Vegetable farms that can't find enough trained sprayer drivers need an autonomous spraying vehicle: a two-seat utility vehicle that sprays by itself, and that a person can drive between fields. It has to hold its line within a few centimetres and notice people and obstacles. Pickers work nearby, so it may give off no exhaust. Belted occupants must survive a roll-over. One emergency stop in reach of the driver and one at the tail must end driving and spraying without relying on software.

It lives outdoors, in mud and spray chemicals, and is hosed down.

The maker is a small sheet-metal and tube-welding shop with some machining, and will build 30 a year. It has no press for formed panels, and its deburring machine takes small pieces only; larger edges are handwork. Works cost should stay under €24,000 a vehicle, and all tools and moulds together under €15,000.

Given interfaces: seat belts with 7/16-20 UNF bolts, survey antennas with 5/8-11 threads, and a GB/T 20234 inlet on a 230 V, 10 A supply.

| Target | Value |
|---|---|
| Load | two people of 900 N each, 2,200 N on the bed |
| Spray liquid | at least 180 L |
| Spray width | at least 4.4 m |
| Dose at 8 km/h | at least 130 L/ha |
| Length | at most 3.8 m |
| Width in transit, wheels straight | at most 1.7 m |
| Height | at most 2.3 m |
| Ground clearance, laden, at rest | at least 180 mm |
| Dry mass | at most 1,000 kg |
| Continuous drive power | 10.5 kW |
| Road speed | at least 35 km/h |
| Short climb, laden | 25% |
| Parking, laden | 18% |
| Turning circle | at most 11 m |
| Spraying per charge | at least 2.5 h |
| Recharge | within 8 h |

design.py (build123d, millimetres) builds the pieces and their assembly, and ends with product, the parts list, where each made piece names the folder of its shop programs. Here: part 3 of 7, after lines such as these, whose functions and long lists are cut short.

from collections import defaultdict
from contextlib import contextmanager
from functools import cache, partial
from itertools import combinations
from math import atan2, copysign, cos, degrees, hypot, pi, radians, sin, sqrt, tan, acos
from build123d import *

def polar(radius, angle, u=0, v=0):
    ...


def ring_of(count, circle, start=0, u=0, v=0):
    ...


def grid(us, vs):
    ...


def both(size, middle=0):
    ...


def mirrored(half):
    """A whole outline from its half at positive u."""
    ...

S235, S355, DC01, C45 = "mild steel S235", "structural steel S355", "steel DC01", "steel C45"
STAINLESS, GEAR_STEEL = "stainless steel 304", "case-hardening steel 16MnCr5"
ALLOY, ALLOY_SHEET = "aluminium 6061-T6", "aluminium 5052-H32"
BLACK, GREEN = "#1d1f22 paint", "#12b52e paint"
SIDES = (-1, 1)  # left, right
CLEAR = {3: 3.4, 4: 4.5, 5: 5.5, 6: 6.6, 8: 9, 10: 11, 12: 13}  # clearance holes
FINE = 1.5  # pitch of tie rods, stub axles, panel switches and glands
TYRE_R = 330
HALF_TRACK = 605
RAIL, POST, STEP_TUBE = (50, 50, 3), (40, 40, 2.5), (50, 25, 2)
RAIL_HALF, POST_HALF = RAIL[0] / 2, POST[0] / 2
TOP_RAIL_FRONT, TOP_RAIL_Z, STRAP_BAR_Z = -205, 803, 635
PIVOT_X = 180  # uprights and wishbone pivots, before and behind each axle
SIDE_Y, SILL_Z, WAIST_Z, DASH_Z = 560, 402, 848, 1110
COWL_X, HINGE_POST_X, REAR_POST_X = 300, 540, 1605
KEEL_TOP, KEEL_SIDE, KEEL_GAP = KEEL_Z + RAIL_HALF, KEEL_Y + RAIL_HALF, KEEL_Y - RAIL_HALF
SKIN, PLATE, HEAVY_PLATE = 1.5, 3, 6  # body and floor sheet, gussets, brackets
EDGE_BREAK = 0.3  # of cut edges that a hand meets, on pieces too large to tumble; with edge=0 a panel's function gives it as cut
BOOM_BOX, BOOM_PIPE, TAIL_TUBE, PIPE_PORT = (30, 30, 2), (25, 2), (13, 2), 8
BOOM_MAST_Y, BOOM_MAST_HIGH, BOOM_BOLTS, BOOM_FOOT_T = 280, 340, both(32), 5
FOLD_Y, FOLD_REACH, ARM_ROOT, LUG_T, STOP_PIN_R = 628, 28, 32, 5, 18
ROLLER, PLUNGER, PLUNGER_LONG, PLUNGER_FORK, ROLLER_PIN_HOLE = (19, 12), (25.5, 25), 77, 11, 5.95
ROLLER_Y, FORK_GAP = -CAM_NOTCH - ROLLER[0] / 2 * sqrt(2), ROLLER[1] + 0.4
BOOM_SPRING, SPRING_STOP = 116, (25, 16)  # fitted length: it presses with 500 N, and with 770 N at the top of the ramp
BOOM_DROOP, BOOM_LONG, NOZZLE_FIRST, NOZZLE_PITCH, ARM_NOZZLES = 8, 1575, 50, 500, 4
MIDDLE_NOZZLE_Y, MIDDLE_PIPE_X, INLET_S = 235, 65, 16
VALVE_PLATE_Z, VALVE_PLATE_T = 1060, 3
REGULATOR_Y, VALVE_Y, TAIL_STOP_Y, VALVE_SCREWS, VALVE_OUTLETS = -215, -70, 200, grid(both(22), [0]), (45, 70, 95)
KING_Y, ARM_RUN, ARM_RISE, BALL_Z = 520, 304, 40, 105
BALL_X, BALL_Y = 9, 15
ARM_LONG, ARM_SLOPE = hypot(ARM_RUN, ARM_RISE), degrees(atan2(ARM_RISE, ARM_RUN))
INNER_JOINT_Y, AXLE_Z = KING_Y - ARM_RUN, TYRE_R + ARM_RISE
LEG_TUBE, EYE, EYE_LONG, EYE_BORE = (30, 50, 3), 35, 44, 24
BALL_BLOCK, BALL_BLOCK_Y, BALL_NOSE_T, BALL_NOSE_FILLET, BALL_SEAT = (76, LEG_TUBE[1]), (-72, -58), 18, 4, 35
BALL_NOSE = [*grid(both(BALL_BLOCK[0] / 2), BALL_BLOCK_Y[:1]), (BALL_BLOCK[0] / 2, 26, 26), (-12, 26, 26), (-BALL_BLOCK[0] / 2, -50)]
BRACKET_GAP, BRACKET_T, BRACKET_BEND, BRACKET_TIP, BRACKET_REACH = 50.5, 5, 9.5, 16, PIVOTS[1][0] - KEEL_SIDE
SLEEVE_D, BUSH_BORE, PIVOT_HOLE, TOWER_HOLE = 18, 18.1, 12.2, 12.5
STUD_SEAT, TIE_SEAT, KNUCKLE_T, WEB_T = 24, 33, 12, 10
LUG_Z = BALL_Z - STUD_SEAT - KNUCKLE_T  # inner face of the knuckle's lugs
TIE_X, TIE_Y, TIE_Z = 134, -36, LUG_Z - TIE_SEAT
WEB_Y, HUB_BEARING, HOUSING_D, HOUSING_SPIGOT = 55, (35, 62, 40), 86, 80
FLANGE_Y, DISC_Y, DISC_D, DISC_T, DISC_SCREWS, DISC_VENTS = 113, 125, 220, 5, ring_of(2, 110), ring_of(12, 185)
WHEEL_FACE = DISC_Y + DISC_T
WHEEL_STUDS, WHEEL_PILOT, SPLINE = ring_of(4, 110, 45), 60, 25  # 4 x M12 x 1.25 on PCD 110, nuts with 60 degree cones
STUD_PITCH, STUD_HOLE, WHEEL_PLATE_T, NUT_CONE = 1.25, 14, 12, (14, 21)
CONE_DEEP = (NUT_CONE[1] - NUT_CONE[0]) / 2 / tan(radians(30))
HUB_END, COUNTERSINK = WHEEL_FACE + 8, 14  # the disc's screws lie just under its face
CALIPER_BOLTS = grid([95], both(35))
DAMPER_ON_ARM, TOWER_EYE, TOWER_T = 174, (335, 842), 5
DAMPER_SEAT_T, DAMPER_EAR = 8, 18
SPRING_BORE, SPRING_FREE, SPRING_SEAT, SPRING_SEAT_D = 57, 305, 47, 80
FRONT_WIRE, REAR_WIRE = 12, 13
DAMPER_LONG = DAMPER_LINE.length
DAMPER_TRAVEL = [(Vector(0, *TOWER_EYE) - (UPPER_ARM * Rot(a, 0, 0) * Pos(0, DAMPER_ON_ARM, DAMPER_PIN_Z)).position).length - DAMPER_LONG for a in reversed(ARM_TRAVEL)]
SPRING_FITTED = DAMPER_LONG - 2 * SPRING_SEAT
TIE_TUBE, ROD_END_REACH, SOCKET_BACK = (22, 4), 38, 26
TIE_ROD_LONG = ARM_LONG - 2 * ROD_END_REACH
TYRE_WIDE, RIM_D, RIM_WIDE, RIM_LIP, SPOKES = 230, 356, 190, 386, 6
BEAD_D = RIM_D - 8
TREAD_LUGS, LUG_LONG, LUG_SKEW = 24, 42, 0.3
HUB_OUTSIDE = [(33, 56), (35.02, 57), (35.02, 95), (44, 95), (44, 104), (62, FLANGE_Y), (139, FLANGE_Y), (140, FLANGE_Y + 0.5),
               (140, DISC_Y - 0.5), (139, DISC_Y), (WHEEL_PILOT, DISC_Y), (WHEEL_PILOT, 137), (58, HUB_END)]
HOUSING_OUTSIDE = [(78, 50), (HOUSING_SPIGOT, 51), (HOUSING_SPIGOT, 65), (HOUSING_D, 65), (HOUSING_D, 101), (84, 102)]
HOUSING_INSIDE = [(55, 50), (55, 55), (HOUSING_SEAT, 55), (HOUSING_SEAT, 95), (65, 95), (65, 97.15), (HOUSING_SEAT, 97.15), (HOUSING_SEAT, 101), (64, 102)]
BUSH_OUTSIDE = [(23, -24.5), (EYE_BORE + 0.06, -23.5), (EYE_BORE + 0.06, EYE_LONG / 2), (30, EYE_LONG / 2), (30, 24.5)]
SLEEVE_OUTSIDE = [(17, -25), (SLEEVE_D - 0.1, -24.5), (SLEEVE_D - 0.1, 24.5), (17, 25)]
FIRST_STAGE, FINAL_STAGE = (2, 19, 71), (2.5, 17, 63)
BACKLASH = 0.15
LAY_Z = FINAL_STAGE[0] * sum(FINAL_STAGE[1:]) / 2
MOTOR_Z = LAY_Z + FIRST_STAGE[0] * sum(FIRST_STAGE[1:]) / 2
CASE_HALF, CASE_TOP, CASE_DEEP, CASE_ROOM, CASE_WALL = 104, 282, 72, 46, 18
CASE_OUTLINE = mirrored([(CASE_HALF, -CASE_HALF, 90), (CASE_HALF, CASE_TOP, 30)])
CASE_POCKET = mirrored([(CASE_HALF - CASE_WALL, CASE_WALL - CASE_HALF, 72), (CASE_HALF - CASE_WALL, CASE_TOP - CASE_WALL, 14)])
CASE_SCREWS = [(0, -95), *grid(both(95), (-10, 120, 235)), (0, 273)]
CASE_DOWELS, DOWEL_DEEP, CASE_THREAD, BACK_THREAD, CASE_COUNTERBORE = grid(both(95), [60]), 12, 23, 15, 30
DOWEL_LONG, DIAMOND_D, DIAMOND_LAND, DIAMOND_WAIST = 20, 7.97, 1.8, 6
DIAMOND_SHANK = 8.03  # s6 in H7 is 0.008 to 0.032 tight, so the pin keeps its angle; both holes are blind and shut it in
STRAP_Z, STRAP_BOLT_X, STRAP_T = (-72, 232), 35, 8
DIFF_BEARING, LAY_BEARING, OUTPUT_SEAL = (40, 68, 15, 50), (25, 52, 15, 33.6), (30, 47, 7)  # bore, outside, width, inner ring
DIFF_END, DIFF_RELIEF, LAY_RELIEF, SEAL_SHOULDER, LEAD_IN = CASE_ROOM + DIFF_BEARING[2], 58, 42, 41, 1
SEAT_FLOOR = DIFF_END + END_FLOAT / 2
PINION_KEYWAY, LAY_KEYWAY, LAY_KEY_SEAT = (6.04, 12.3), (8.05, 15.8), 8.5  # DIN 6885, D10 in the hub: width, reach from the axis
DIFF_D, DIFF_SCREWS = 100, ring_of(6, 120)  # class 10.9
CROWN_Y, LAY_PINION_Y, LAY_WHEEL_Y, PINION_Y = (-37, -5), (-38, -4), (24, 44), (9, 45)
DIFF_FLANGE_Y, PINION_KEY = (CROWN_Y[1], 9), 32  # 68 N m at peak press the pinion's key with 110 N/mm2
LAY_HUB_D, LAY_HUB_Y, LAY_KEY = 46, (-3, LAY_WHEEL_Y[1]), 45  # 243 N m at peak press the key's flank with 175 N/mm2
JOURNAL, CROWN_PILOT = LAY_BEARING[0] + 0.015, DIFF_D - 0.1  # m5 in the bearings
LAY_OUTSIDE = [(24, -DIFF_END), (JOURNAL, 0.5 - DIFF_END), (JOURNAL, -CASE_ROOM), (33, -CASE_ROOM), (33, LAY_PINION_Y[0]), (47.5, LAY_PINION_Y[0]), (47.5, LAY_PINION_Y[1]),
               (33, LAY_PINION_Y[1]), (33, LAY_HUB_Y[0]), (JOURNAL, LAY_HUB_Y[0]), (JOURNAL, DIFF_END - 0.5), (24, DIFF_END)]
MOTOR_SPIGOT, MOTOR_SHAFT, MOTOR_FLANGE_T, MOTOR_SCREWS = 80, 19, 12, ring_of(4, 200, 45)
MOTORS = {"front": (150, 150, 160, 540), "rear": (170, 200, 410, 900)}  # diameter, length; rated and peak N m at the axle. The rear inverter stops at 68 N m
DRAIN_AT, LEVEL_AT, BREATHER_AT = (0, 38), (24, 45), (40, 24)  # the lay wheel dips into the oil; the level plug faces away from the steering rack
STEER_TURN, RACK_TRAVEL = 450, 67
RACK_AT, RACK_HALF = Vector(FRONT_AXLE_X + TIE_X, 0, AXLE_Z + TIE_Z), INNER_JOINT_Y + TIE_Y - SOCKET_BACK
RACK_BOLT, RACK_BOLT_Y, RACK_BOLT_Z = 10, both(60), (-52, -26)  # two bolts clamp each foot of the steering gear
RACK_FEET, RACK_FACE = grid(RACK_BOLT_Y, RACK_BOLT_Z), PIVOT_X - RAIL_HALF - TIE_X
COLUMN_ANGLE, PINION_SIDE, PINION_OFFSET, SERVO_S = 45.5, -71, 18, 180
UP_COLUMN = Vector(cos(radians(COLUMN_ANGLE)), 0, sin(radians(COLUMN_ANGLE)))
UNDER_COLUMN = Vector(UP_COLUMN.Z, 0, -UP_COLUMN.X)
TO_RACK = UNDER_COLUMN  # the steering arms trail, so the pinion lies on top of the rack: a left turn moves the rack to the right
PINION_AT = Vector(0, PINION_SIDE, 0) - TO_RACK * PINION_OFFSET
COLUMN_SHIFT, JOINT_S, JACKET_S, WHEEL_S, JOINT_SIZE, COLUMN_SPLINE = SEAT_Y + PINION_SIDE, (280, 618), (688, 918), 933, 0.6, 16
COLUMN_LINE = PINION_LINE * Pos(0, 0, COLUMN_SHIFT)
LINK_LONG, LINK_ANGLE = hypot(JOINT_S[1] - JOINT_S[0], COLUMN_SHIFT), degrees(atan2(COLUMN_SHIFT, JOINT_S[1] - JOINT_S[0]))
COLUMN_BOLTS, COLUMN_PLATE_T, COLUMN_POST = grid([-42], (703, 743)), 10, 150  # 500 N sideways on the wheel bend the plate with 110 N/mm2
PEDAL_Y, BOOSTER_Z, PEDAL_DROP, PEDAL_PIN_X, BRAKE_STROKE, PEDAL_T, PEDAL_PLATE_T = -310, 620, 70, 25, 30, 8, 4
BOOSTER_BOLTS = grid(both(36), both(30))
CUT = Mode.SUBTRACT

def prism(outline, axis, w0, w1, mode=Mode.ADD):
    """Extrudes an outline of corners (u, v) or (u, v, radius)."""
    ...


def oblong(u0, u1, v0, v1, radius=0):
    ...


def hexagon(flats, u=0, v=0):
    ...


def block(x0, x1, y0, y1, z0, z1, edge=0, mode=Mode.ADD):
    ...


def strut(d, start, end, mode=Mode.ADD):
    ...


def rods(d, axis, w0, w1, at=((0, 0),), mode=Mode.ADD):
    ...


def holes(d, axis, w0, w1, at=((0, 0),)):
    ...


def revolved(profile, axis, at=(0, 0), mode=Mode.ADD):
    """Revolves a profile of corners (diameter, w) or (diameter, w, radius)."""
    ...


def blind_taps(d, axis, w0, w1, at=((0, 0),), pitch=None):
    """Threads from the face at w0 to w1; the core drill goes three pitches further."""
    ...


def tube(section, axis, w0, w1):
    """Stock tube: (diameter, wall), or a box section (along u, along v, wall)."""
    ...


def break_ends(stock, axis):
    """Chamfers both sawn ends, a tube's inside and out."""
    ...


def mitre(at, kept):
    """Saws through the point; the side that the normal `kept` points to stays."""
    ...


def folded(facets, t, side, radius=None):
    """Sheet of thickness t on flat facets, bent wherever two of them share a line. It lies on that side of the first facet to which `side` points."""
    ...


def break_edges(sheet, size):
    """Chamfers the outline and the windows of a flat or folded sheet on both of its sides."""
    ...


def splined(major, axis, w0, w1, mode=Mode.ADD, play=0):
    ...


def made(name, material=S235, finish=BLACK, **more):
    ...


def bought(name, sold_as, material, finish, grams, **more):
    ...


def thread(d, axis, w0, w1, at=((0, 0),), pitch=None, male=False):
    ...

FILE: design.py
@bought("Fold pin", "shoulder screw ISO 7379, 10 x 40, M8, stainless", "stainless steel", "stainless steel", 38, threads=thread(8, "z", -40, -53, male=True))
def make_fold_pin():
    with BuildPart() as pin:
        revolved([(0, 7), (16, 7, 0.5), (16, 0), (9.98, 0), (9.98, -40), (8, -40), (8, -52), (6, -53), (0, -53)], "z")
        prism(hexagon(5), "z", 3, 7, CUT)
    return pin.part


@made("Plunger", "acetal (POM)", "black plastic")
def make_plunger():
    wide, high = PLUNGER
    with BuildPart() as plunger:
        prism(mirrored([(wide / 2, -PLUNGER_LONG, 2), (wide / 2, -16, 5), (5.5, 7.5, 6.5)]), "z", *both(high / 2))
        block(*both(wide), -PLUNGER_FORK, 10, *both(FORK_GAP / 2), mode=CUT)
        holes(ROLLER_PIN_HOLE, "z", *both(high / 2))
    return plunger.part


@bought("Cam roller", "sealed track roller 6 x 19 x 12, stainless", "stainless steel", "stainless steel", 20)
def make_cam_roller():
    with BuildPart() as roller:
        rods(ROLLER[0], "z", *both(ROLLER[1] / 2))
        holes(6.05, "z", *both(ROLLER[1] / 2))
    return roller.part


@bought("Boom spring", "die compression spring ISO 10243, light load, for a 25 hole, ends ground, free length 152, 14 N/mm", "spring steel", "#2f8a4a paint", 110)
def make_boom_spring():
    with BuildPart() as spring:
        tube((24.5, 4), "z", 0, BOOM_SPRING)
    return spring.part


@made("Spring stop", STAINLESS, "stainless steel")
def make_spring_stop():
    with BuildPart() as stop:
        Box(*SPRING_STOP, SPRING_STOP[0])
        holes(6, "z", *both(SPRING_STOP[0] / 2))
    return stop.part


@bought("Stop pin", "grooved pin 6 x 40, stainless", "stainless steel", "stainless steel", 9)
def make_stop_pin():
    with BuildPart() as pin:
        Cylinder(3, 40)
        chamfer(pin.edges().filter_by(GeomType.CIRCLE), 0.5)
    return pin.part


@made("Boom arm", STAINLESS, "#77787a stainless steel")
def make_boom_arm():
    """A wet boom: the pipe itself feeds the nozzles."""
    with BuildPart() as arm:
        tube(BOOM_PIPE, "y", -10, BOOM_LONG)
        mitre((0, 0, 0), (0, cos(radians(BOOM_DROOP)), sin(radians(BOOM_DROOP))))
        holes(PIPE_PORT, "z", -15, 0, [(0, NOZZLE_FIRST + k * NOZZLE_PITCH) for k in range(ARM_NOZZLES)])
        holes(PIPE_PORT, "z", 0, 15, [(0, INLET_S)])
    return arm.part


@made("Middle pipe", STAINLESS, "stainless steel")
def make_middle_pipe():
    with BuildPart() as pipe:
        tube(BOOM_PIPE, "y", *both(MIDDLE_NOZZLE_Y + 25))
        holes(PIPE_PORT, "z", -15, 0, grid([0], both(MIDDLE_NOZZLE_Y)))
        holes(PIPE_PORT, "z", 0, 15)
        break_ends(pipe, Axis.Y)
    return pipe.part


@made("Pipe cap", STAINLESS, "stainless steel")
def make_pipe_cap():
    with BuildPart() as cap:
        rods(BOOM_PIPE[0] - 1, "z", 0, PLATE)
    return cap.part


@made("Pipe stay", STAINLESS, "stainless steel")
def make_pipe_stay():
    with BuildPart() as stay:
        prism(oblong(BOOM_BOX[0] / 2 - MIDDLE_PIPE_X, -6, -12, 12), "y", *both(LUG_T / 2))
        holes(BOOM_PIPE[0], "y", -5, 5)
    return stay.part


@made("Valve plate", STAINLESS, "stainless steel")
def make_valve_plate(edge=EDGE_BREAK):
    with BuildPart() as plate:
        prism(oblong(*both(BOOM_MAST_Y), -50, 50, 5), "x", 0, VALVE_PLATE_T)
        holes(CLEAR[6], "x", 0, VALVE_PLATE_T, [(y + u, v) for y in (REGULATOR_Y, VALVE_Y) for u, v in VALVE_SCREWS])
        holes(22.3, "x", 0, VALVE_PLATE_T, [(TAIL_STOP_Y, 0)])
        break_edges(plate, edge)
    return plate.part


@made("Hose tail", STAINLESS, "stainless steel")
def make_hose_tail():
    """Stands on a wet pipe, over its inlet hole; takes 13 mm hose."""
    with BuildPart() as tail:
        tube(TAIL_TUBE, "z", 11, 45)
        holes(BOOM_PIPE[0], "y", -10, 10)
    return tail.part


NOZZLE = "clamp-on nozzle body for 25 mm pipe with 12 V 2 W shut-off coil, screw cap and 110-03 fan tip"
COIL_WAY = Vector(0.8, 0, 0.6)
COIL_THREAD = [{"male": True, "d": 18, "pitch": FINE, "from": list(COIL_WAY * 30), "to": list(COIL_WAY * 38)}]


@bought("Nozzle body", NOZZLE, "acetal (POM)", "black plastic", 45, threads=COIL_THREAD + thread(20, "z", -26, -34, pitch=FINE, male=True))
def make_nozzle_body():
    with BuildPart() as body:
        rods(38, "y", -20, 20)
        rods(20, "z", -34, 0)
        strut(18, (0, 0, 0), COIL_WAY * 38)
        holes(BOOM_PIPE[0], "y", -20, 20)
        holes(6, "z", -34, 0)
    return body.part


@bought("Nozzle coil", NOZZLE, "acetal (POM)", "#1fa860 plastic", 30, threads=thread(18, "z", 0, 8, pitch=FINE))
def make_nozzle_coil():
    with BuildPart() as coil:
        revolved([(0, 8), (18, 8), (18, 0), (28, 0), (28, 18, 5), (0, 18)], "z")
    return coil.part


@bought("Nozzle tip", NOZZLE, "acetal (POM)", "#1fa860 plastic", 6, threads=thread(20, "z", 8, 0, pitch=FINE))
def make_nozzle_tip():
    with BuildPart() as tip:
        revolved([(6, 0), (20, 0), (20, 8), (26, 8), (26, -7), (10, -10), (8, -16), (1.2, -16), (1.2, -12), (6, -8)], "z")
    return tip.part


@bought("Regulator", "sprayer pressure regulator 0 to 5 bar with flow meter, pressure sender and gauge port", "PP", "black plastic", 450,
        threads=thread(6, "x", 0, 12, VALVE_SCREWS) + thread(13.16, "z", 22, 10, [(32, 0)], 1.337))
def make_regulator():
    with BuildPart() as regulator:
        block(0, 52, -55, 55, -22, 22, 5)
        prism(ring_of(10, 46, 0, 32, 0), "y", -105, -55)
        rods(13, "y", 55, 75, [(32, 0)])
        rods(13, "z", -48, -22, grid([32], both(32)))
        holes(9, "y", -40, 75, [(32, 0)])
        holes(9, "z", -48, 0, grid([32], both(32)))
        holes(13.16, "z", 0, 22, [(32, 0)])
        holes(6, "x", 0, 12, VALVE_SCREWS)
    return regulator.part


@bought("Gauge", "pressure gauge 63, 0 to 6 bar, G1/4 below", "stainless steel", "stainless steel", 120, threads=thread(13.16, "z", 0, -11, pitch=1.337, male=True))
def make_gauge():
    with BuildPart() as gauge:
        rods(13.16, "z", -11, 0)
        block(-7, 7, -7, 7, 0, 14)
        rods(62, "y", -18, 9.5, [(0, 42.5)])
        holes(56, "y", -18, -15, [(0, 42.5)])
    return gauge.part


BOOM_VALVE = "section valve DN10 with three outlets, FKM seals and 12 V 5 W gear motor actuator, three-wire (plus, open, shut) with limit switches"


@bought("Valve case", BOOM_VALVE, "PP", "#2a62b8 plastic", 420, threads=thread(6, "x", 0, 12, VALVE_SCREWS))
def make_valve_case():
    with BuildPart() as case:
        block(0, 54, -32, 32, -22, 22, 4)
        block(2, 62, -30, 30, 18, 80, 6)
        rods(13, "y", -52, 0, [(32, 0)])
        rods(22, "y", 0, 110, [(32, 0)])
        rods(13, "z", -35, 0, grid([32], VALVE_OUTLETS))
        holes(9, "y", -52, 104, [(32, 0)])
        holes(8, "z", -35, 0, grid([32], VALVE_OUTLETS))
        revolved([(0, -12.1), (24.1, -12.1), (24.1, 12.1), (8.1, 12.1), (8.1, 45.1), (0, 45.1)], "z", (32, 0), CUT)
        holes(6, "x", 0, 12, VALVE_SCREWS)
    return case.part


@bought("Valve plug", BOOM_VALVE, "stainless steel", "stainless steel", 60)
def make_valve_plug():
    with BuildPart() as plug:
        revolved([(0, -12), (24, -12), (24, 12), (8, 12), (8, 45), (0, 45)], "z")
        holes(9, "y", -15, 15)
    return plug.part


# ---------------------------------------------------------------- suspension
@made("Pivot bracket", S355)
def make_pivot_bracket():
    """A clevis round a pivot along x; its back lies toward -y."""
    half, back = BRACKET_GAP / 2, BRACKET_T - BRACKET_REACH
    with BuildPart() as bracket:
        ears = [[(x, back, -20), (x, BRACKET_TIP, -20, 19), (x, BRACKET_TIP, 20, 19), (x, back, 20)] for x in both(half)]
        folded([[(x, back, z) for x, z, _ in oblong(-half, half, -20, 20)], *ears], BRACKET_T, (0, -1, 0), BRACKET_BEND)
        holes(PIVOT_HOLE, "x", *both(half + BRACKET_T))
    return bracket.part


@made("Pivot rail", S355)
def make_pivot_rail():
    """Sets the lower wishbone's pivots out from the keel."""
    with BuildPart() as rail:
        tube(LEG_TUBE, "x", *both(PIVOT_X + 35))
    return rail.part


@made("Damper seat", S355)
def make_damper_seat():
    with BuildPart() as seat:
        prism(oblong(*both(BRACKET_GAP / 2 + 2 * TOWER_T), -24, 24, 4), "z", 0, DAMPER_SEAT_T)
    return seat.part


@made("Damper ear", S355)
def make_damper_ear():
    with BuildPart() as ear:
        prism(mirrored([(20, -DAMPER_EAR), (17, 17, 16)]), "x", *both(TOWER_T / 2))
        holes(TOWER_HOLE, "x", *both(TOWER_T / 2))
    return ear.part


@made("Damper tower", S355)
def make_damper_tower():
    (y, z), top = TOWER_EYE, TOP_RAIL_Z + RAIL_HALF
    with BuildPart() as tower:
        prism(mirrored([(KEEL_GAP - 0.3, -62), (KEEL_GAP - 0.3, top - z), (KEEL_SIDE + 0.3, top - z), (KEEL_SIDE + 0.3, -62), (220, -62), (y + 20, -18, 18), (y + 20, 20, 18)]), "x", *both(TOWER_T / 2))
        holes(TOWER_HOLE, "x", -5, 5, grid(both(y), [0]))
    return tower.part


LEG_RUN = Vector(PIVOT_X - BALL_BLOCK[0] / 4, ARM_LONG + BALL_BLOCK_Y[0] - EYE / 2)
LEG_ANGLE = degrees(atan2(LEG_RUN.X, LEG_RUN.Y))


@made("Wishbone leg", S355)
def make_wishbone_leg():
    with BuildPart() as leg:
        square = Vector(*polar(1, 90 - LEG_ANGLE))
        tube(LEG_TUBE, "y", -20, LEG_RUN.length + 20)
        mitre((0, 0, 0), square)
        mitre((0, LEG_RUN.length, 0), -square)
    return leg.part


@made("Wishbone bridge", S355)
def make_wishbone_bridge():
    """Joins the upper arm's legs under the damper."""
    lean = radians(LEG_ANGLE)
    half = PIVOT_X - (DAMPER_ON_ARM - EYE / 2) * tan(lean) - LEG_TUBE[0] / 2 / cos(lean)
    with BuildPart() as bridge:
        tube(LEG_TUBE, "x", *both(half + 20))
        for side in SIDES:
            mitre((side * half, 0, 0), (-side * cos(lean), -sin(lean), 0))
    return bridge.part


@made("Wishbone eye")
def make_wishbone_eye():
    with BuildPart() as eye:
        Box(EYE_LONG, EYE, LEG_TUBE[1])
        holes(EYE_BORE, "x", *both(EYE_LONG / 2))
    return eye.part

@made("Ball block", S355)
def make_ball_block():
    """Closes the wishbone's legs; its nose holds the ball joint. Turned over, it sets the ball to the other side."""
    with BuildPart() as boss:
        prism(BALL_NOSE, "z", *both(BALL_BLOCK[1] / 2))
        for side in SIDES:
            prism(oblong(BALL_BLOCK_Y[1], 40, side * BALL_NOSE_T / 2, side * BALL_BLOCK[1], BALL_NOSE_FILLET), "x", *both(BALL_BLOCK[0]), CUT)
        half, mouth = BALL_NOSE_T / 2, BALL_SEAT + LEAD_IN
        revolved([(0, -half), (mouth, -half), (BALL_SEAT, LEAD_IN / 2 - half), (BALL_SEAT, half - LEAD_IN / 2), (mouth, half), (0, half)], "z", (BALL_X, 0), CUT)
    return boss.part


@made("Pivot bush", "acetal (POM)", "black plastic")
def make_pivot_bush():
    with BuildPart() as bush:
        revolved([(BUSH_BORE, BUSH_OUTSIDE[0][1]), *BUSH_OUTSIDE, (BUSH_BORE, BUSH_OUTSIDE[-1][1])], "x")
    return bush.part


@made("Pivot sleeve", "stainless steel 303", "stainless steel")
def make_pivot_sleeve():
    with BuildPart() as sleeve:
        revolved([(PIVOT_HOLE, SLEEVE_OUTSIDE[0][1]), *SLEEVE_OUTSIDE, (PIVOT_HOLE, SLEEVE_OUTSIDE[-1][1])], "x")
    return sleeve.part


BALL_JOINT = "sealed load-carrying ball joint, knurled to press into 35 x 18, 24 mm ball, M12 stud of class 10.9"
ROD_END = "sealed tie rod end, 24 mm ball, M12 stud, M16x1.5 shank"


def ball_stud(seat):
    add(Solid.make_sphere(12))
    revolved([(0, 0), (12, 0), (12, 16), (20, 21), (20, seat), (12, seat), (12, seat + 28), (0, seat + 28)], "z")


@bought("Ball joint housing", BALL_JOINT, "steel", "zinc steel", 170)
def make_ball_joint_housing():
    """The wheel's load presses its collar against the ball block."""
    half, seat = BALL_NOSE_T / 2, BALL_SEAT + 0.06
    with BuildPart() as housing:
        groove = [(seat, -half - 1.6), (33, -half - 1.6), (33, -half), (seat, -half)]
        revolved([(0, -16), (BALL_SEAT - 2, -16), (seat, -14), *groove, (seat, half), (41, half), (41, half + 3), (33, half + 3), (21, 5), (0, 5)], "z")
        Sphere(12.04, mode=CUT)
    return housing.part


@bought("Ball joint clip", "shaft circlip DIN 471 35 x 1.5, groove 33 x 1.6", "spring steel", "blackened spring steel", 4, flexible=True)
def make_ball_joint_clip():
    with BuildPart() as clip:
        tube((40, 3.5), "z", 0, 1.5)
        block(-2.5, 2.5, -22, 0, 0, 1.5, mode=CUT)
    return clip.part


@bought("Ball joint stud", BALL_JOINT, "steel", "zinc steel", 110, threads=thread(12, "z", STUD_SEAT + 8, STUD_SEAT + 28, male=True))
def make_ball_joint_stud():
    with BuildPart() as stud:
        ball_stud(STUD_SEAT)
    return stud.part


@bought("Rod end housing", ROD_END, "steel", "zinc steel", 190, threads=thread(16, "y", -24, -64, pitch=FINE, male=True))
def make_rod_end_housing():
    with BuildPart() as housing:
        revolved([(0, -16), (36, -16, 5), (36, 5, 2), (0, 5)], "z")
        rods(16, "y", -64, -16)
        Sphere(12.04, mode=CUT)
    return housing.part


@bought("Rod end stud", ROD_END, "steel", "zinc steel", 110, threads=thread(12, "z", TIE_SEAT + 8, TIE_SEAT + 28, male=True))
def make_rod_end_stud():
    with BuildPart() as stud:
        ball_stud(TIE_SEAT)
    return stud.part


AXIAL_JOINT = "inner tie rod joint, 24 mm ball, M16x1.5 both ends"


@bought("Axial joint socket", AXIAL_JOINT, "steel", "zinc steel", 130, threads=thread(16, "y", -SOCKET_BACK, -SOCKET_BACK - 18, pitch=FINE, male=True))
def make_axial_joint_socket():
    with BuildPart() as socket:
        rods(32, "y", 10 - SOCKET_BACK, 4)
        prism(hexagon(27), "y", -SOCKET_BACK, 10 - SOCKET_BACK)
        rods(16, "y", -SOCKET_BACK - 18, -SOCKET_BACK)
        Sphere(12.04, rotation=(90, 0, 0), mode=CUT)
    return socket.part


@bought("Axial joint pin", AXIAL_JOINT, "steel", "zinc steel", 130, threads=thread(16, "y", 24, 60, pitch=FINE, male=True))
def make_axial_joint_pin():
    with BuildPart() as pin:
        Sphere(12, rotation=(90, 0, 0))
        revolved([(0, 0), (12, 0), (12, 18), (16, 22), (16, 60), (0, 60)], "y")
    return pin.part


@made("Tie rod", finish="zinc steel")
def make_tie_rod():
    with BuildPart() as rod:
        tube(TIE_TUBE, "y", 0, TIE_ROD_LONG)
        blind_taps(16, "y", 0, 30, pitch=FINE)
        blind_taps(16, "y", TIE_ROD_LONG, TIE_ROD_LONG - 30, pitch=FINE)
    return rod.part


@made("Toe block")
def make_toe_block():
    with BuildPart() as toe:
        block(-20, PIVOT_X - RAIL_HALF - TIE_X, -12.5, 12.5, -15, 15)
        holes(16, "y", -15, 15)
    return toe.part


DAMPER = "coil-over damper 393 long, stroke 114, with spring seats and bushed 12 mm eyes"
ROAD_SPRING = f"coil-over compression spring of 54SiCr6, preset and peened, ends ground, {SPRING_BORE} inside, free length {SPRING_FREE}"
PISTON_S = 118  # from the lower eye, at ride height
BUMP_SEAT, BUMP_LONG, BUMP_GIVE = 54, 25, 4  # the bump stop ends the travel before the piston bottoms
DAMPER_TUBE = DAMPER_LONG + DAMPER_TRAVEL[0] - BUMP_SEAT - BUMP_LONG


def damper_eye():
    rods(32, "x", -14, 14)
    rods(24, "x", -24.8, 24.8)
    holes(SLEEVE_D, "x", -25, 25)


@bought("Damper body", DAMPER, "steel", BLACK, 1300)
def make_damper_body():
    with BuildPart() as body:
        revolved([(0, 10), (22, 10), (22, 30), (44, 40), (SPRING_SEAT_D, 40), (SPRING_SEAT_D, SPRING_SEAT), (50, SPRING_SEAT), (50, DAMPER_TUBE), (0, DAMPER_TUBE)], "z")
        damper_eye()
        holes(36.1, "z", PISTON_S - 8 + DAMPER_TRAVEL[0] - BUMP_GIVE, PISTON_S + 8 + DAMPER_TRAVEL[1] + 0.05)
        holes(14.1, "z", PISTON_S, DAMPER_TUBE)
    return body.part


@bought("Damper rod", DAMPER, "steel", "chrome", 600)
def make_damper_rod():
    piston = PISTON_S - DAMPER_LONG
    with BuildPart() as rod:
        revolved([(0, -10), (22, -10), (22, -30), (50, -36), (50, -40), (22, -40), (22, -SPRING_SEAT), (50, -SPRING_SEAT), (50, -BUMP_SEAT), (14, -BUMP_SEAT),
                  (14, piston + 8), (36, piston + 8), (36, piston - 8), (0, piston - 8)], "z")
        damper_eye()
    return rod.part


@bought("Bump stop", f"clip-on bump stop of hard polyurethane, {BUMP_LONG} long, for a 14 mm rod", "polyurethane", "black plastic", 30)
def make_bump_stop():
    with BuildPart() as stop:
        revolved([(14, 0), (46, 0), (40, -BUMP_LONG, 2), (14, -BUMP_LONG)], "z")
        block(*both(6.6), -25, 0, -BUMP_LONG, 0, mode=CUT)
    return stop.part


@bought("Spring retainer", DAMPER, "steel", BLACK, 180)
def make_spring_retainer():
    with BuildPart() as retainer:
        rods(SPRING_SEAT_D, "z", -SPRING_SEAT, -40)
        prism([(-11, -50), (11, -50), (11, 11, 11), (-11, 11, 11)], "z", -SPRING_SEAT, -40, CUT)
    return retainer.part


@bought("Front spring", f"{ROAD_SPRING}, 66 N/mm", "spring steel", BLACK, 2200)
def make_front_spring():
    with BuildPart() as spring:
        tube((SPRING_BORE + 2 * FRONT_WIRE, FRONT_WIRE), "z", 0, SPRING_FITTED)
    return spring.part


@bought("Rear spring", f"{ROAD_SPRING}, 96 N/mm", "spring steel", BLACK, 2420)
def make_rear_spring():
    with BuildPart() as spring:
        tube((SPRING_BORE + 2 * REAR_WIRE, REAR_WIRE), "z", 0, SPRING_FITTED)
    return spring.part


# ---------------------------------------------------------------- knuckle, hub, brake and wheel: the origin is on the steering pivot
@made("Knuckle web", S355)
def make_knuckle_web():
    top = LUG_Z + KNUCKLE_T + 8
    with BuildPart() as web:
        prism([(-55, -top, 10), (60, -top, 10), (112, -48, 12), (112, 48, 12), (100, top, 10), (-55, top, 10)], "y", *both(WEB_T / 2))
        holes(HOUSING_SPIGOT + 0.3, "y", -5, 5)
        holes(CLEAR[10], "y", -5, 5, CALIPER_BOLTS)
    return web.part


@made("Knuckle lug", S355)
def make_knuckle_lug():
    with BuildPart() as lug:
        prism([(-46, WEB_Y), *[(x, BALL_Y - 18, 14) for x in both(14, -BALL_X)], (46, WEB_Y)], "z", *both(KNUCKLE_T / 2))
        holes(12, "z", *both(KNUCKLE_T / 2), [(-BALL_X, BALL_Y)])
    return lug.part


@made("Steering arm", S355)
def make_steering_arm():
    with BuildPart() as arm:
        prism([(-46, WEB_Y), *[(x, -BALL_Y - 18, 14) for x in both(18, BALL_X)], (65, -12, 30), (TIE_X + 2, TIE_Y - 24, 14), (TIE_X + 24, TIE_Y + 2, 14), (92, WEB_Y)], "z", *both(KNUCKLE_T / 2))
        holes(12, "z", *both(KNUCKLE_T / 2), [(BALL_X, -BALL_Y), (TIE_X, TIE_Y)])
    return arm.part


@made("Bearing housing", S355)
def make_bearing_housing():
    with BuildPart() as housing:
        revolved(HOUSING_OUTSIDE + HOUSING_INSIDE[::-1], "y")
    return housing.part


@bought("Circlip", "bore circlip DIN 472 62 x 2, groove 65 x 2.15", "spring steel", "blackened spring steel", 12, flexible=True)
def make_circlip():
    with BuildPart() as clip:
        tube((65, 5), "z", 0, 2)
        block(-4, 4, -35, 0, 0, 2, mode=CUT)
    return clip.part


@made("Hub", C45, "zinc steel")
def make_hub():
    with BuildPart() as hub:
        revolved([(0, HUB_OUTSIDE[0][1]), *HUB_OUTSIDE, (0, HUB_END)], "y")
        splined(SPLINE, "y", 50, HUB_END, CUT)
        holes(STUD_HOLE, "y", FLANGE_Y, DISC_Y, WHEEL_STUDS)
        holes(6, "y", FLANGE_Y, DISC_Y, DISC_SCREWS)
    return hub.part


@bought("Wheel stud", "knurled press-in wheel stud M12 x 1.25 x 45, class 10.9", "steel", "zinc steel", 52, threads=thread(12, "z", -16, -45, pitch=STUD_PITCH, male=True))
def make_wheel_stud():
    knurl = STUD_HOLE + 0.08
    with BuildPart() as stud:
        revolved([(0, 4), (22, 4, 1), (22, 0), (knurl, 0), (knurl, -9), (12, -11), (12, -44), (10, -45), (0, -45)], "z")
    return stud.part


@bought("Wheel nut", "wheel nut M12 x 1.25 with 60 degree cone, class 10", "steel", "black zinc steel", 30, threads=thread(12, "z", -CONE_DEEP, 14, pitch=STUD_PITCH))
def make_wheel_nut():
    with BuildPart() as nut:
        revolved([(0, -CONE_DEEP), (NUT_CONE[0], -CONE_DEEP), (NUT_CONE[1], 0), (NUT_CONE[1], 2), (0, 2)], "z")
        prism(hexagon(17), "z", 2, 14)
        holes(12, "z", -CONE_DEEP, 14)
    return nut.part


@made("Brake disc", "stainless steel 420", "#55565a stainless steel")
def make_brake_disc():
    """It is clamped between hub and wheel, and comes off outward."""
    with BuildPart() as disc:
        rods(DISC_D, "y", 0, DISC_T)
        holes(WHEEL_PILOT + 0.3, "y", 0, DISC_T)
        with Locations(Plane(Vector(0, DISC_T, 0), (1, 0, 0), (0, 1, 0))), Locations(*DISC_SCREWS):
            CounterSinkHole(CLEAR[6] / 2, COUNTERSINK / 2, DISC_T, 90)
        holes(12.5, "y", 0, DISC_T, WHEEL_STUDS)
        holes(8, "y", 0, DISC_T, DISC_VENTS)
    return disc.part


@bought("Caliper", "hydraulic brake caliper with pads for a 220 x 5 disc", "aluminium", BLACK, 1300, threads=thread(10, "y", 65, 83, CALIPER_BOLTS))
def make_caliper():
    with BuildPart() as caliper:
        block(76, 126, DISC_Y - 38, DISC_Y + 23, -46, 46, 8)
        rods(22, "y", WEB_Y + WEB_T, DISC_Y - 28, CALIPER_BOLTS)
        holes(DISC_D + 4, "y", DISC_Y - 0.3, DISC_Y + DISC_T + 0.3)
        holes(10, "y", 65, 83, CALIPER_BOLTS)
    return caliper.part


@bought("Wheel", "alloy wheel 14 x 7, 4 x 110, six twin spokes, black with cut face", "aluminium", "polished aluminium", 6500, inside=BLACK)
def make_wheel():
    """The origin is in the middle of the tyre."""
    half, face = RIM_WIDE / 2, KING_Y + WHEEL_FACE - HALF_TRACK
    with BuildPart() as spoke:
        prism([(30, face + 22), (30, face + 42), (110, half + 6), (176, half + 6), (176, half - 14), (110, half - 14)], "z", -30, 30)
        prism([(30, -16), (150, -16), (174, -28), (174, 28), (150, 16), (30, 16)], "y", 0, half + 10, Mode.INTERSECT)
        prism(oblong(58, 160, -5, 5, 4), "y", 0, half + 10, CUT)
    with BuildPart() as wheel:
        revolved([(RIM_D, -half), (RIM_LIP, -half), (RIM_LIP, -half - 8), (344, -half - 8), (344, half - 5), (362, half + 9), (RIM_LIP, half + 9, 3), (RIM_LIP, half), (RIM_D, half)], "y")
        revolved([(WHEEL_PILOT + 0.1, face), (140, face), (140, face + WHEEL_PLATE_T), (78, face + WHEEL_PLATE_T), (70, face + 48, 6), (0, face + 50), (0, face + 44), (WHEEL_PILOT + 0.1, face + 42)], "y")
        add([spoke.part.rotate(Axis.Y, 360 * k / SPOKES) for k in range(SPOKES)])
        (small, large), seat = NUT_CONE, face + WHEEL_PLATE_T
        for spot in WHEEL_STUDS:
            revolved([(0, face), (small, face), (small, seat - CONE_DEEP), (large, seat), (27, seat), (27, half + 10), (0, half + 10)], "y", spot, CUT)
    return wheel.part


@bought("Tyre", "all-terrain tyre 26 x 9-14, tubeless", "rubber", "#2e2c2c rubber", 11500)
def make_tyre():
    half, bead, d = TYRE_WIDE / 2, RIM_WIDE / 2, 2 * TYRE_R

    def across(side):
        return side + [(p[0], -p[1], *p[2:]) for p in reversed(side)]

    lugs = []
    shoulder = [(44, 310), (44, 328.5), (92, 322), (half - 3, 304), (half - 1, 278), (half - 8, 278), (84, 304)]
    for outline, turn in ((shoulder, 0), ([(3, 311), (3, TYRE_R - 1), (36, TYRE_R - 1), (36, 311)], 5)):
        with BuildPart() as lug:
            middle = outline[1][0] / 2 + outline[2][0] / 2
            skewed = Face(Wire.make_polygon([((y - middle) * LUG_SKEW - LUG_LONG / 2, y, z) for y, z in outline]))
            extrude(skewed, amount=LUG_LONG, dir=(1, 0, 0))
        lugs += [lug.part.rotate(Axis.Y, -turn), lug.part.mirror(Plane.XZ).rotate(Axis.Y, 180 / TREAD_LUGS - turn)]
    with BuildPart() as tyre:
        outside = across([(BEAD_D, bead), (RIM_LIP + 2, bead), (440, half, 60), (510, half, 80), (550, half - 2), (594, half - 10), (d - 42, 88), (d - 28, 40)])
        inside = across([(BEAD_D, bead - 12), (450, half - 12), (540, half - 14), (d - 64, half - 34), (d - 48, 30)])
        revolved(outside + inside[::-1], "y")
        add([lug.rotate(Axis.Y, 360 * k / TREAD_LUGS) for lug in lugs for k in range(TREAD_LUGS)])
    return tyre.part


# ---------------------------------------------------------------- jointed shafts
def yoke(size, centre, way, pin):
    """A fork round the cross at y = centre, with its root toward `way` and its pin along "x" or "z"."""
    root, ear = centre + way * 42 * size, 11 * size
    outline = [(centre - way * ear, -ear, ear), (root, -ear), (root, ear), (centre - way * ear, ear, ear)]
    gap = oblong(*sorted((centre - way * 20 * size, centre + way * 32 * size)), -2 * ear, 2 * ear)
    swap = (lambda corners: corners) if pin == "x" else (lambda corners: [(p[1], p[0], *p[2:]) for p in corners])
    prism(swap(outline), pin, *both(32 * size))
    prism(swap(gap), pin, *both(22 * size + 0.05), CUT)
    holes(14 * size + 0.06, pin, *both(32 * size), swap([(centre, 0)]))


def spider(size):
    Box(20 * size, 20 * size, 20 * size)
    for axis in "xz":
        rods(18 * size, axis, *both(22 * size))
        rods(14 * size, axis, *both(32 * size))


def slip_sleeve(size):
    rods(34 * size, "y", 40 * size, 130 * size)
    yoke(size, 0, 1, "z")
    splined(SPLINE * size + 0.1, "y", 55 * size, 130 * size, CUT)


def slip_shaft(size, long):
    splined(SPLINE * size, "y", 65 * size, 140 * size)
    rods(SPLINE * size + 1, "y", 140 * size, long - 40 * size)
    yoke(size, long, -1, "z")


HALF_SHAFT = "half shaft with two booted constant-velocity joints, 307 between centres, 1200 N m, splines 6 x 21 x 25"
STAR_R, CUP_R, ROLLER_D = 22, 35, 12


def joint_cup(way, play):
    """The outer race round the origin, with its stem toward `way` along y."""
    with BuildPart() as track:
        block(*both(ROLLER_D / 2 + play), -CUP_R, CUP_R, 12, CUP_R)
        rods(2 * CUP_R - 10, "x", -CUP_R, CUP_R, mode=Mode.INTERSECT)
    with BuildPart() as cup:
        Sphere(CUP_R, rotation=(90, 0, 0))
        mitre((0, -5 * way, 0), (0, way, 0))
        Sphere(STAR_R + 0.04, rotation=(90, 0, 0), mode=CUT)
        add([track.part.rotate(Axis.Y, angle) for angle in (0, 120, 240)], mode=CUT)
    add(cup.part)


def point_spline(end, way):
    """A lead-in on the splines that end at y = end."""
    revolved([(SPLINE - 6, end), (SPLINE + 2, end), (SPLINE + 2, end - 4 * way)], "y", mode=CUT)


@bought("Inner joint", HALF_SHAFT, "steel", BLACK, 1200)
def make_inner_joint():
    with BuildPart() as inner:
        joint_cup(-1, 1)
        rods(30, "y", DIFF_END - INNER_JOINT_Y, 4 - CUP_R)
        chamfer(inner.edges().sort_by(Axis.Y)[0], 2 * LEAD_IN)  # for the seal's lip
        splined(SPLINE, "y", 12 - INNER_JOINT_Y, DIFF_END - INNER_JOINT_Y, play=0.06)
        point_spline(12 - INNER_JOINT_Y, -1)
    return inner.part


@bought("Half shaft", HALF_SHAFT, "steel", BLACK, 1800)
def make_half_shaft():
    with BuildPart() as star:
        Sphere(CUP_R + 2, rotation=(90, 0, 0))
        revolved([(0, 24), *[(d - 12 * k, y + 12 * k) for k in range(4) for d, y in ((62, 24), (72, 30))], (26, 74), (0, 74)], "y")  # the boot
        Sphere(CUP_R + 0.5, rotation=(90, 0, 0), mode=CUT)
        mitre((0, 2, 0), (0, 1, 0))
        Sphere(STAR_R, rotation=(90, 0, 0))
        rods(22, "y", 0, ARM_LONG / 2)
        for x, z in ring_of(3, 2 * CUP_R - 14, 90):
            strut(ROLLER_D, (0, 0, 0), (x, 0, z))
    with BuildPart() as shaft:
        add([star.part, Pos(0, ARM_LONG, 0) * star.part.rotate(Axis.Z, 180)])
    return shaft.part


@bought("Stub axle", HALF_SHAFT, "steel", BLACK, 1100, threads=thread(16, "y", HUB_END - 2, 163, pitch=FINE, male=True))
def make_stub_axle():
    with BuildPart() as stub:
        joint_cup(1, 3.4)
        rods(44, "y", CUP_R - 8, WEB_Y)
        splined(SPLINE, "y", WEB_Y, HUB_END - 2, play=0.06)
        point_spline(HUB_END - 2, 1)
        rods(16, "y", HUB_END - 2, 163)
    return stub.part


# ---------------------------------------------------------------- drive units
def gear(module, teeth, y0, y1):
    """Involute teeth of 20 degrees round the y axis; one points along +z."""
    pitch = module * teeth / 2
    base, root, tip = pitch * cos(radians(20)), pitch - 1.25 * module, pitch + module
    start = max(base, root)

    def flank(radius, tooth, side):
        roll = acos(base / max(radius, base))
        half = (pi * module / 2 - BACKLASH / 2) / (2 * pitch) + tan(radians(20)) - radians(20) - tan(roll) + roll
        angle = 2 * pi * tooth / teeth + side * half
        return Vector(radius * sin(angle), y0, radius * cos(angle))

    edges = []
    for k in range(teeth):
        rising, falling = ([flank(start + (tip - start) * f, k, side) for f in (0, 0.1, 0.3, 0.6, 1)] for side in SIDES)
        edges += [Edge.make_spline(rising), Edge.make_line(rising[-1], falling[-1]), Edge.make_spline(falling), Edge.make_line(flank(root, k, 1), flank(root, k + 1, -1))]
        edges += [Edge.make_line(flank(root, k, side), flank(start, k, side)) for side in SIDES if start > root]
    extrude(Face(Wire(edges)), amount=y1 - y0, dir=(0, 1, 0))


def bored_seat(d, mouth, floor, z=0):
    """A seat along y, with a lead-in at its mouth."""
    revolved([(0, mouth), (d + 2 * LEAD_IN, mouth), (d, mouth + copysign(LEAD_IN, floor - mouth)), (d, floor), (0, floor)], "y", (0, z), CUT)


def case_half():
    """What both halves share. The joint face is y = 0, the back y = CASE_DEEP."""
    prism(CASE_OUTLINE, "y", 0, CASE_DEEP)
    prism(CASE_POCKET, "y", 0, CASE_ROOM, CUT)
    for z, bearing, relief in ((0, DIFF_BEARING, DIFF_RELIEF), (LAY_Z, LAY_BEARING, LAY_RELIEF)):
        bored_seat(bearing[1], CASE_ROOM, SEAT_FLOOR, z)
        holes(relief, "y", SEAT_FLOOR, DIFF_END + 1, [(0, z)])
    holes(SEAL_SHOULDER, "y", DIFF_END, CASE_DEEP)
    bored_seat(OUTPUT_SEAL[1], CASE_DEEP, CASE_DEEP - OUTPUT_SEAL[2])
    holes(8, "y", 0, DOWEL_DEEP, CASE_DOWELS)
    holes(7.8, "y", 0, DOWEL_DEEP + 1, CASE_DOWELS)


@made("Motor case half", ALLOY, "#26272a aluminium")
def make_motor_case_half():
    with BuildPart() as half:
        case_half()
        bored_seat(MOTOR_SPIGOT, CASE_DEEP, CASE_ROOM, MOTOR_Z)
        blind_taps(8, "y", 0, CASE_THREAD, CASE_SCREWS)
        blind_taps(8, "y", CASE_DEEP, CASE_DEEP - BACK_THREAD, [(x, MOTOR_Z + z) for x, z in MOTOR_SCREWS])
        holes(12, "z", CASE_TOP - CASE_WALL, CASE_TOP, [BREATHER_AT])
        holes(12, "x", -CASE_HALF, CASE_WALL - CASE_HALF, [LEVEL_AT])
        holes(12, "z", -CASE_HALF, CASE_WALL - CASE_HALF, [DRAIN_AT])
    return half.part


@made("Mount case half", ALLOY, "#26272a aluminium")
def make_mount_case_half():
    with BuildPart() as half:
        case_half()
        holes(CLEAR[8], "y", 0, CASE_DEEP, CASE_SCREWS)
        holes(14, "y", CASE_DEEP - CASE_COUNTERBORE, CASE_DEEP, CASE_SCREWS)
        blind_taps(10, "y", CASE_DEEP, CASE_DEEP - BACK_THREAD, grid(both(STRAP_BOLT_X), STRAP_Z))
    return half.part


@made("Reducer strap")
def make_reducer_strap(edge=EDGE_BREAK):
    with BuildPart() as strap:
        prism(mirrored([(PIVOT_X - RAIL_HALF, -52), (PIVOT_X - RAIL_HALF, -14), (60, 16, 10)]), "y", -STRAP_T, 0)
        holes(CLEAR[10], "y", -STRAP_T, 0, grid(both(STRAP_BOLT_X), [0]))
        break_edges(strap, edge)
    return strap.part


@made("Motor pinion", GEAR_STEEL, "steel")
def make_motor_pinion():
    with BuildPart() as pinion:
        gear(*FIRST_STAGE[:2], *PINION_Y)
        holes(MOTOR_SHAFT, "y", *PINION_Y)
        block(*both(PINION_KEYWAY[0] / 2), *PINION_Y, 0, PINION_KEYWAY[1], mode=CUT)
    return pinion.part


@made("Lay wheel", GEAR_STEEL, "steel")
def make_lay_wheel():
    with BuildPart() as wheel:
        gear(*FIRST_STAGE[::2], *LAY_WHEEL_Y)
        rods(LAY_HUB_D, "y", *LAY_HUB_Y)
        chamfer(wheel.edges().sort_by(Axis.Y)[0], 1)
        holes(LAY_BEARING[0], "y", *LAY_HUB_Y)
        block(*both(LAY_KEYWAY[0] / 2), *LAY_HUB_Y, 0, LAY_KEYWAY[1], mode=CUT)
    return wheel.part


@made("Layshaft", GEAR_STEEL, "steel")
def make_layshaft():
    with BuildPart() as shaft:
        revolved([(0, -DIFF_END), *[p for p in LAY_OUTSIDE if p[1] not in LAY_PINION_Y], (0, DIFF_END)], "y")
        gear(*FINAL_STAGE[:2], *LAY_PINION_Y)
        prism(oblong(-4, 4, *both(LAY_KEY / 2, sum(LAY_HUB_Y) / 2), 4), "z", LAY_KEY_SEAT, 13, CUT)
    return shaft.part


@made("Crown wheel", GEAR_STEEL, "steel")
def make_crown_wheel():
    with BuildPart() as wheel:
        gear(*FINAL_STAGE[::2], *CROWN_Y)
        holes(DIFF_D, "y", *CROWN_Y)
        holes(CLEAR[8], "y", *CROWN_Y, DIFF_SCREWS)
    return wheel.part


@bought("Differential", "limited-slip differential 1000 N m, side gears splined 6 x 21 x 25 with snap rings", "steel", "steel", 4200, threads=thread(8, "y", *DIFF_FLANGE_Y, DIFF_SCREWS))
def make_differential():
    with BuildPart() as carrier:
        revolved([(0, -DIFF_END), (40, -DIFF_END), (40, -CASE_ROOM), (48, -CASE_ROOM), (48, -42), (CROWN_PILOT, -38), (CROWN_PILOT, CROWN_Y[1]), *grid([138], DIFF_FLANGE_Y),
                  (DIFF_D, DIFF_FLANGE_Y[1]), (DIFF_D, 16), (48, 21), (48, CASE_ROOM), (40, CASE_ROOM), (40, DIFF_END), (0, DIFF_END)], "y")
        for side in SIDES:
            splined(SPLINE, "y", side * 10, side * DIFF_END, CUT)
        holes(8, "y", *DIFF_FLANGE_Y, DIFF_SCREWS)
    return carrier.part


@cache
def make_race(seat, face, track, width):
    with BuildPart() as ring:
        near, far = both(width / 6 + 0.02 * (seat > face), width / 2)
        revolved([(seat, 0), (face, 0), (face, near), (track, near), (track, far), (face, far), (face, width), (seat, width)], "z")
    return ring.part


@cache
def make_key(wide, high, long):
    with BuildPart() as key:
        with BuildSketch():
            SlotOverall(long, wide)
        extrude(amount=high)
    return key.part


@cache
def make_dowel(d, long):
    with BuildPart() as dowel:
        rods(d, "z", 0, long)
        chamfer(dowel.edges().filter_by(GeomType.CIRCLE), d / 10)
    return dowel.part


@bought("Diamond pin", "diamond locating pin 8 x 20, shank s6, head e7, hardened and ground", "steel", "steel", 6)
def make_diamond_pin():
    """The head is the lower half, with its lands along x."""
    head, land_x = DOWEL_LONG / 2, sqrt(DIAMOND_D ** 2 - DIAMOND_LAND ** 2) / 2
    relief = mirrored([(0, DIAMOND_WAIST / 2), (land_x, DIAMOND_LAND / 2), (DIAMOND_D, DIAMOND_D)])
    with BuildPart() as pin:
        revolved([(0, 0), (DIAMOND_D - 1.6, 0), (DIAMOND_D, 1.5), (DIAMOND_D, head), (DIAMOND_SHANK, head), (DIAMOND_SHANK, DOWEL_LONG - 0.8), (6.4, DOWEL_LONG), (0, DOWEL_LONG)], "z")
        for side in SIDES:
            prism([(x, side * y) for x, y in relief], "z", 0, head, CUT)
    return pin.part


@bought("Oil plug", "oil plug M12 with sealing ring", "steel", "zinc steel", 20, threads=thread(12, "z", 0, -12, male=True))
def make_oil_plug():
    with BuildPart() as plug:
        revolved([(0, -12), (12, -12), (12, 0), (17, 0), (17, 3), (0, 3)], "z")
        prism(hexagon(6), "z", -3, 3, CUT)
    return plug.part


@bought("Breather", "gear case breather M12", "brass", "brass", 25, threads=thread(12, "z", 0, -12, male=True))
def make_breather():
    with BuildPart() as breather:
        rods(12, "z", -12, 0)
        prism(hexagon(17), "z", 0, 12)
    return breather.part


def stator(d, long):
    """Flange on y = 0; finned frame, then the parking brake and the encoder."""
    prism(oblong(-86, 86, -86, 86, 16), "y", 0, MOTOR_FLANGE_T)
    revolved([(0, -8), (MOTOR_SPIGOT, -8), (MOTOR_SPIGOT, 0), (d - 14, 0), (d - 14, long), (120, long), (120, long + 38, 4), (60, long + 38), (60, long + 56, 4), (0, long + 56)], "y")
    prism([polar(r, 15 * k + a) for k in range(24) for r, a in ((d / 2 - 8, -2), (d / 2, -1), (d / 2, 1), (d / 2 - 8, 2))], "y", 26, long - 8)
    block(-40, 40, 40, 120, d / 2 - 15, d / 2 + 25, 5)  # terminal box
    revolved([(0, -8), (25.1, -8), (25.1, 24.9), (d - 69, 24.9), (d - 69, long - 24.9), (25.1, long - 24.9), (25.1, long + 46), (0, long + 46)], "y", mode=CUT)
    holes(CLEAR[8], "y", 0, MOTOR_FLANGE_T, MOTOR_SCREWS)


SHAFT_TIP, SHAFT_SHOULDER = PINION_Y[0] + 0.5 - CASE_DEEP, PINION_Y[1] - CASE_DEEP
SHAFT_THREAD = thread(6, "y", SHAFT_TIP, SHAFT_TIP + 16)


def rotor(d, long):
    revolved([(0, SHAFT_TIP), (MOTOR_SHAFT, SHAFT_TIP), (MOTOR_SHAFT, SHAFT_SHOULDER), (25, SHAFT_SHOULDER), (25, 25), (d - 70, 25), (d - 70, long - 25), (25, long - 25), (25, long + 45), (0, long + 45)], "y")
    prism(oblong(-3, 3, *both(PINION_KEY / 2, sum(PINION_Y) / 2 - CASE_DEEP), 3), "z", 6, 10, CUT)
    holes(6, "y", SHAFT_TIP, SHAFT_TIP + 16)


FRONT_MOTOR = "permanent-magnet traction motor 72 V 3 kW, 12 N m, peak 41, with encoder and 12 V spring brake"
REAR_MOTOR = "permanent-magnet traction motor 72 V 7.5 kW, 31 N m, peak 90, with encoder and 12 V spring brake"


@bought("Front stator", FRONT_MOTOR, "aluminium", "#3b3d40 paint", 12000)
def make_front_stator():
    with BuildPart() as motor:
        stator(*MOTORS["front"][:2])
    return motor.part


@bought("Front rotor", FRONT_MOTOR, "steel", "steel", 4400, threads=SHAFT_THREAD)
def make_front_rotor():
    with BuildPart() as motor:
        rotor(*MOTORS["front"][:2])
    return motor.part


@bought("Rear stator", REAR_MOTOR, "aluminium", "#3b3d40 paint", 20000)
def make_rear_stator():
    with BuildPart() as motor:
        stator(*MOTORS["rear"][:2])
    return motor.part


@bought("Rear rotor", REAR_MOTOR, "steel", "steel", 9500, threads=SHAFT_THREAD)
def make_rear_rotor():
    with BuildPart() as motor:
        rotor(*MOTORS["rear"][:2])
    return motor.part


# ---------------------------------------------------------------- steering
STEERING_GEAR = "power steering rack with 12 V 360 W servo motor, worm 18:1, torque and angle sensors and controller"


def on_pinion(s):
    return PINION_AT + UP_COLUMN * s


def rack_section(play, half, mode=Mode.ADD):
    """Round."""
    with BuildPart() as bar:
        rods(24 + 2 * play, "y", -half, half)
        mitre(TO_RACK * -(10 + play), TO_RACK)
    add(bar.part, mode=mode)


@bought("Steering gear", STEERING_GEAR, "aluminium", "#3b3d40 paint", 4800, threads=thread(RACK_BOLT, "x", RACK_FACE, 0, RACK_FEET))
def make_steering_gear():
    motor = on_pinion(SERVO_S) + UNDER_COLUMN * 62
    with BuildPart() as housing:
        rods(40, "y", *both(RACK_HALF - RACK_TRAVEL))
        for y in RACK_BOLT_Y:
            block(0, RACK_FACE, *both(12, y), RACK_BOLT_Z[0] - 12, -8)
        strut(30, on_pinion(-8), on_pinion(SERVO_S))
        strut(100, on_pinion(SERVO_S - 28), on_pinion(SERVO_S + 30))
        strut(70, motor - Vector(0, 20, 0), motor + Vector(0, 150, 0))
        rack_section(0.04, RACK_HALF, CUT)
        strut(14.08, on_pinion(-6.1), on_pinion(SERVO_S + 30), CUT)
        strut(70.2, *map(on_pinion, both(10.1, SERVO_S)), CUT)
        holes(RACK_BOLT, "x", RACK_FACE, 0, RACK_FEET)
    return housing.part


@bought("Steering rack", STEERING_GEAR, "steel", "steel", 900, threads=[t for side in SIDES for t in thread(16, "y", side * RACK_HALF, side * (RACK_HALF - 22), pitch=FINE)])
def make_steering_rack():
    with BuildPart() as rack:
        rack_section(0, RACK_HALF)
        for side in SIDES:
            holes(16, "y", side * RACK_HALF, side * (RACK_HALF - 22))
    return rack.part


@bought("Steering pinion", STEERING_GEAR, "steel", "steel", 600)
def make_steering_pinion():
    low, high = both(10, SERVO_S)  # the worm wheel
    with BuildPart() as pinion:
        revolved([(0, -6), (14, -6), (14, low), (70, low), (70, high), (14, high), (14, high + 25), (20, high + 25), (20, JOINT_S[0] - 55), (0, JOINT_S[0] - 55)], "y")
        splined(COLUMN_SPLINE, "y", JOINT_S[0] - 55, JOINT_S[0] - 30)
    return pinion.part


STEERING_SHAFT = "sliding steering shaft with two universal joints and a splined pinch clamp at each end"
PINCH_AT = (14, -45)


@bought("Steering yoke", STEERING_SHAFT, "steel", BLACK, 130, threads=thread(6, "z", -1, -13, [PINCH_AT]))
def make_steering_yoke():
    with BuildPart() as fork:
        yoke(JOINT_SIZE, 0, -1, "x")
        rods(26, "y", -55, -24)
        block(0, 21, -55, -35, -13, 13)
        splined(COLUMN_SPLINE, "y", -55, -28, CUT)
        block(0, 21, -55, -30, -1, 1, mode=CUT)
        holes(6, "z", -13, 0, [PINCH_AT])
        holes(CLEAR[6], "z", 0, 13, [PINCH_AT])
    return fork.part


@bought("Steering cross", STEERING_SHAFT, "steel", "steel", 40)
def make_steering_cross():
    with BuildPart() as cross:
        spider(JOINT_SIZE)
    return cross.part


@bought("Steering slip yoke", STEERING_SHAFT, "steel", BLACK, 130)
def make_steering_slip_yoke():
    with BuildPart() as fork:
        slip_sleeve(JOINT_SIZE)
    return fork.part


@bought("Steering shaft", STEERING_SHAFT, "steel", BLACK, 700)
def make_steering_shaft():
    with BuildPart() as shaft:
        slip_shaft(JOINT_SIZE, LINK_LONG)
    return shaft.part


COLUMN = "steering column 300 long with ball bearings"
COLUMN_EAR = (-COLUMN_PLATE_T / 2, -COLUMN_PLATE_T / 2 - 16)


@bought("Column jacket", COLUMN, "steel", BLACK, 900, threads=thread(8, "z", *COLUMN_EAR, COLUMN_BOLTS))
def make_column_jacket():
    with BuildPart() as jacket:
        rods(44, "y", *JACKET_S)
        block(-54, 0, JACKET_S[0], 758, *sorted(COLUMN_EAR))
        block(-32, 32, 828, 908, -45, 45, 12)  # switch housing
        holes(20.06, "y", *JACKET_S)
        holes(30.2, "y", 759.9, 810.1)
        holes(8, "z", *COLUMN_EAR, COLUMN_BOLTS)
    return jacket.part

@bought("Column shaft", COLUMN, "steel", "steel", 750, threads=thread(12, "y", WHEEL_S + 22, WHEEL_S + 42, male=True))
def make_column_shaft():
    low = JOINT_S[1] + 55
    with BuildPart() as shaft:
        revolved([(0, low), (20, low), (20, 760), (30, 760), (30, 810), (20, 810), (20, WHEEL_S), (12, WHEEL_S), (12, WHEEL_S + 42), (0, WHEEL_S + 42)], "y")
        splined(COLUMN_SPLINE, "y", low - 25, low)
        splined(COLUMN_SPLINE, "y", WHEEL_S, WHEEL_S + 22)
    return shaft.part


@bought("Steering wheel", "steering wheel 330 mm, three spokes, splined steel hub", "steel", "black plastic", 1400)
def make_steering_wheel():
    with BuildPart() as spoke:
        prism([(30, 26), (150, 56), (150, 68), (30, 42)], "z", -16, 16)
    with BuildPart() as wheel:
        revolved(oblong(274, 330, 47, 77, 13), "y")
        revolved([(0, 0), (56, 0), (84, 30), (84, 48, 6), (40, 48), (40, 24), (0, 24)], "y")
        add([spoke.part.rotate(Axis.Y, angle) for angle in (0, 100, -100)])
        splined(COLUMN_SPLINE, "y", 0, 24, CUT)
    return wheel.part


@made("Steering plate")
def make_steering_plate():
    with BuildPart() as plate:
        prism(oblong(*both(KEEL_GAP), RACK_BOLT_Z[0] - 15, RACK_BOLT_Z[1] + 15), "x", 0, HEAVY_PLATE)
        holes(CLEAR[RACK_BOLT], "x", 0, HEAVY_PLATE, RACK_FEET)
    return plate.part


@made("Column post")
def make_column_post():
    with BuildPart() as post:
        tube(POST, "z", -COLUMN_POST, 0)
    return post.part


@made("Column bracket")
def make_column_bracket():
    def seen(x, s):
        spot = (COLUMN_LINE * Pos(x, s, 0)).position
        return spot.X - HINGE_POST_X, spot.Z - DASH_Z + POST_HALF

    with BuildPart() as bracket:
        prism([(POST_HALF, 6 - COLUMN_POST), (POST_HALF, 0), (*seen(-58, 755), 5), (*seen(-26, 758), 5), (*seen(-26, 683), 5)], "y", *both(COLUMN_PLATE_T / 2))
        holes(CLEAR[8], "y", *both(COLUMN_PLATE_T / 2), [seen(*spot) for spot in COLUMN_BOLTS])
    return bracket.part


# ---------------------------------------------------------------- pedals, dash and seats
BOOSTER = "electric brake booster actuator 12 V 300 W, 2 kN, with tandem master cylinder, reservoir and return spring, CAN"


@bought("Brake booster", BOOSTER, "aluminium", "#3b3d40 paint", 3800, threads=thread(8, "x", 0, -16, BOOSTER_BOLTS))
def make_brake_booster():
    with BuildPart() as booster:
        block(-95, 0, -52, 52, -52, 52, 8)
        rods(42, "x", -190, -90)
        rods(64, "z", -125, -50, [(-48, 0)])
        block(-175, -110, -25, 25, 18, 70, 8)
        holes(12.06, "x", -20, 0)
        block(-60 - BRAKE_STROKE, -20, -15.04, 15.04, -15.04, 15.04, mode=CUT)
        holes(8, "x", -16, 0, BOOSTER_BOLTS)
    return booster.part
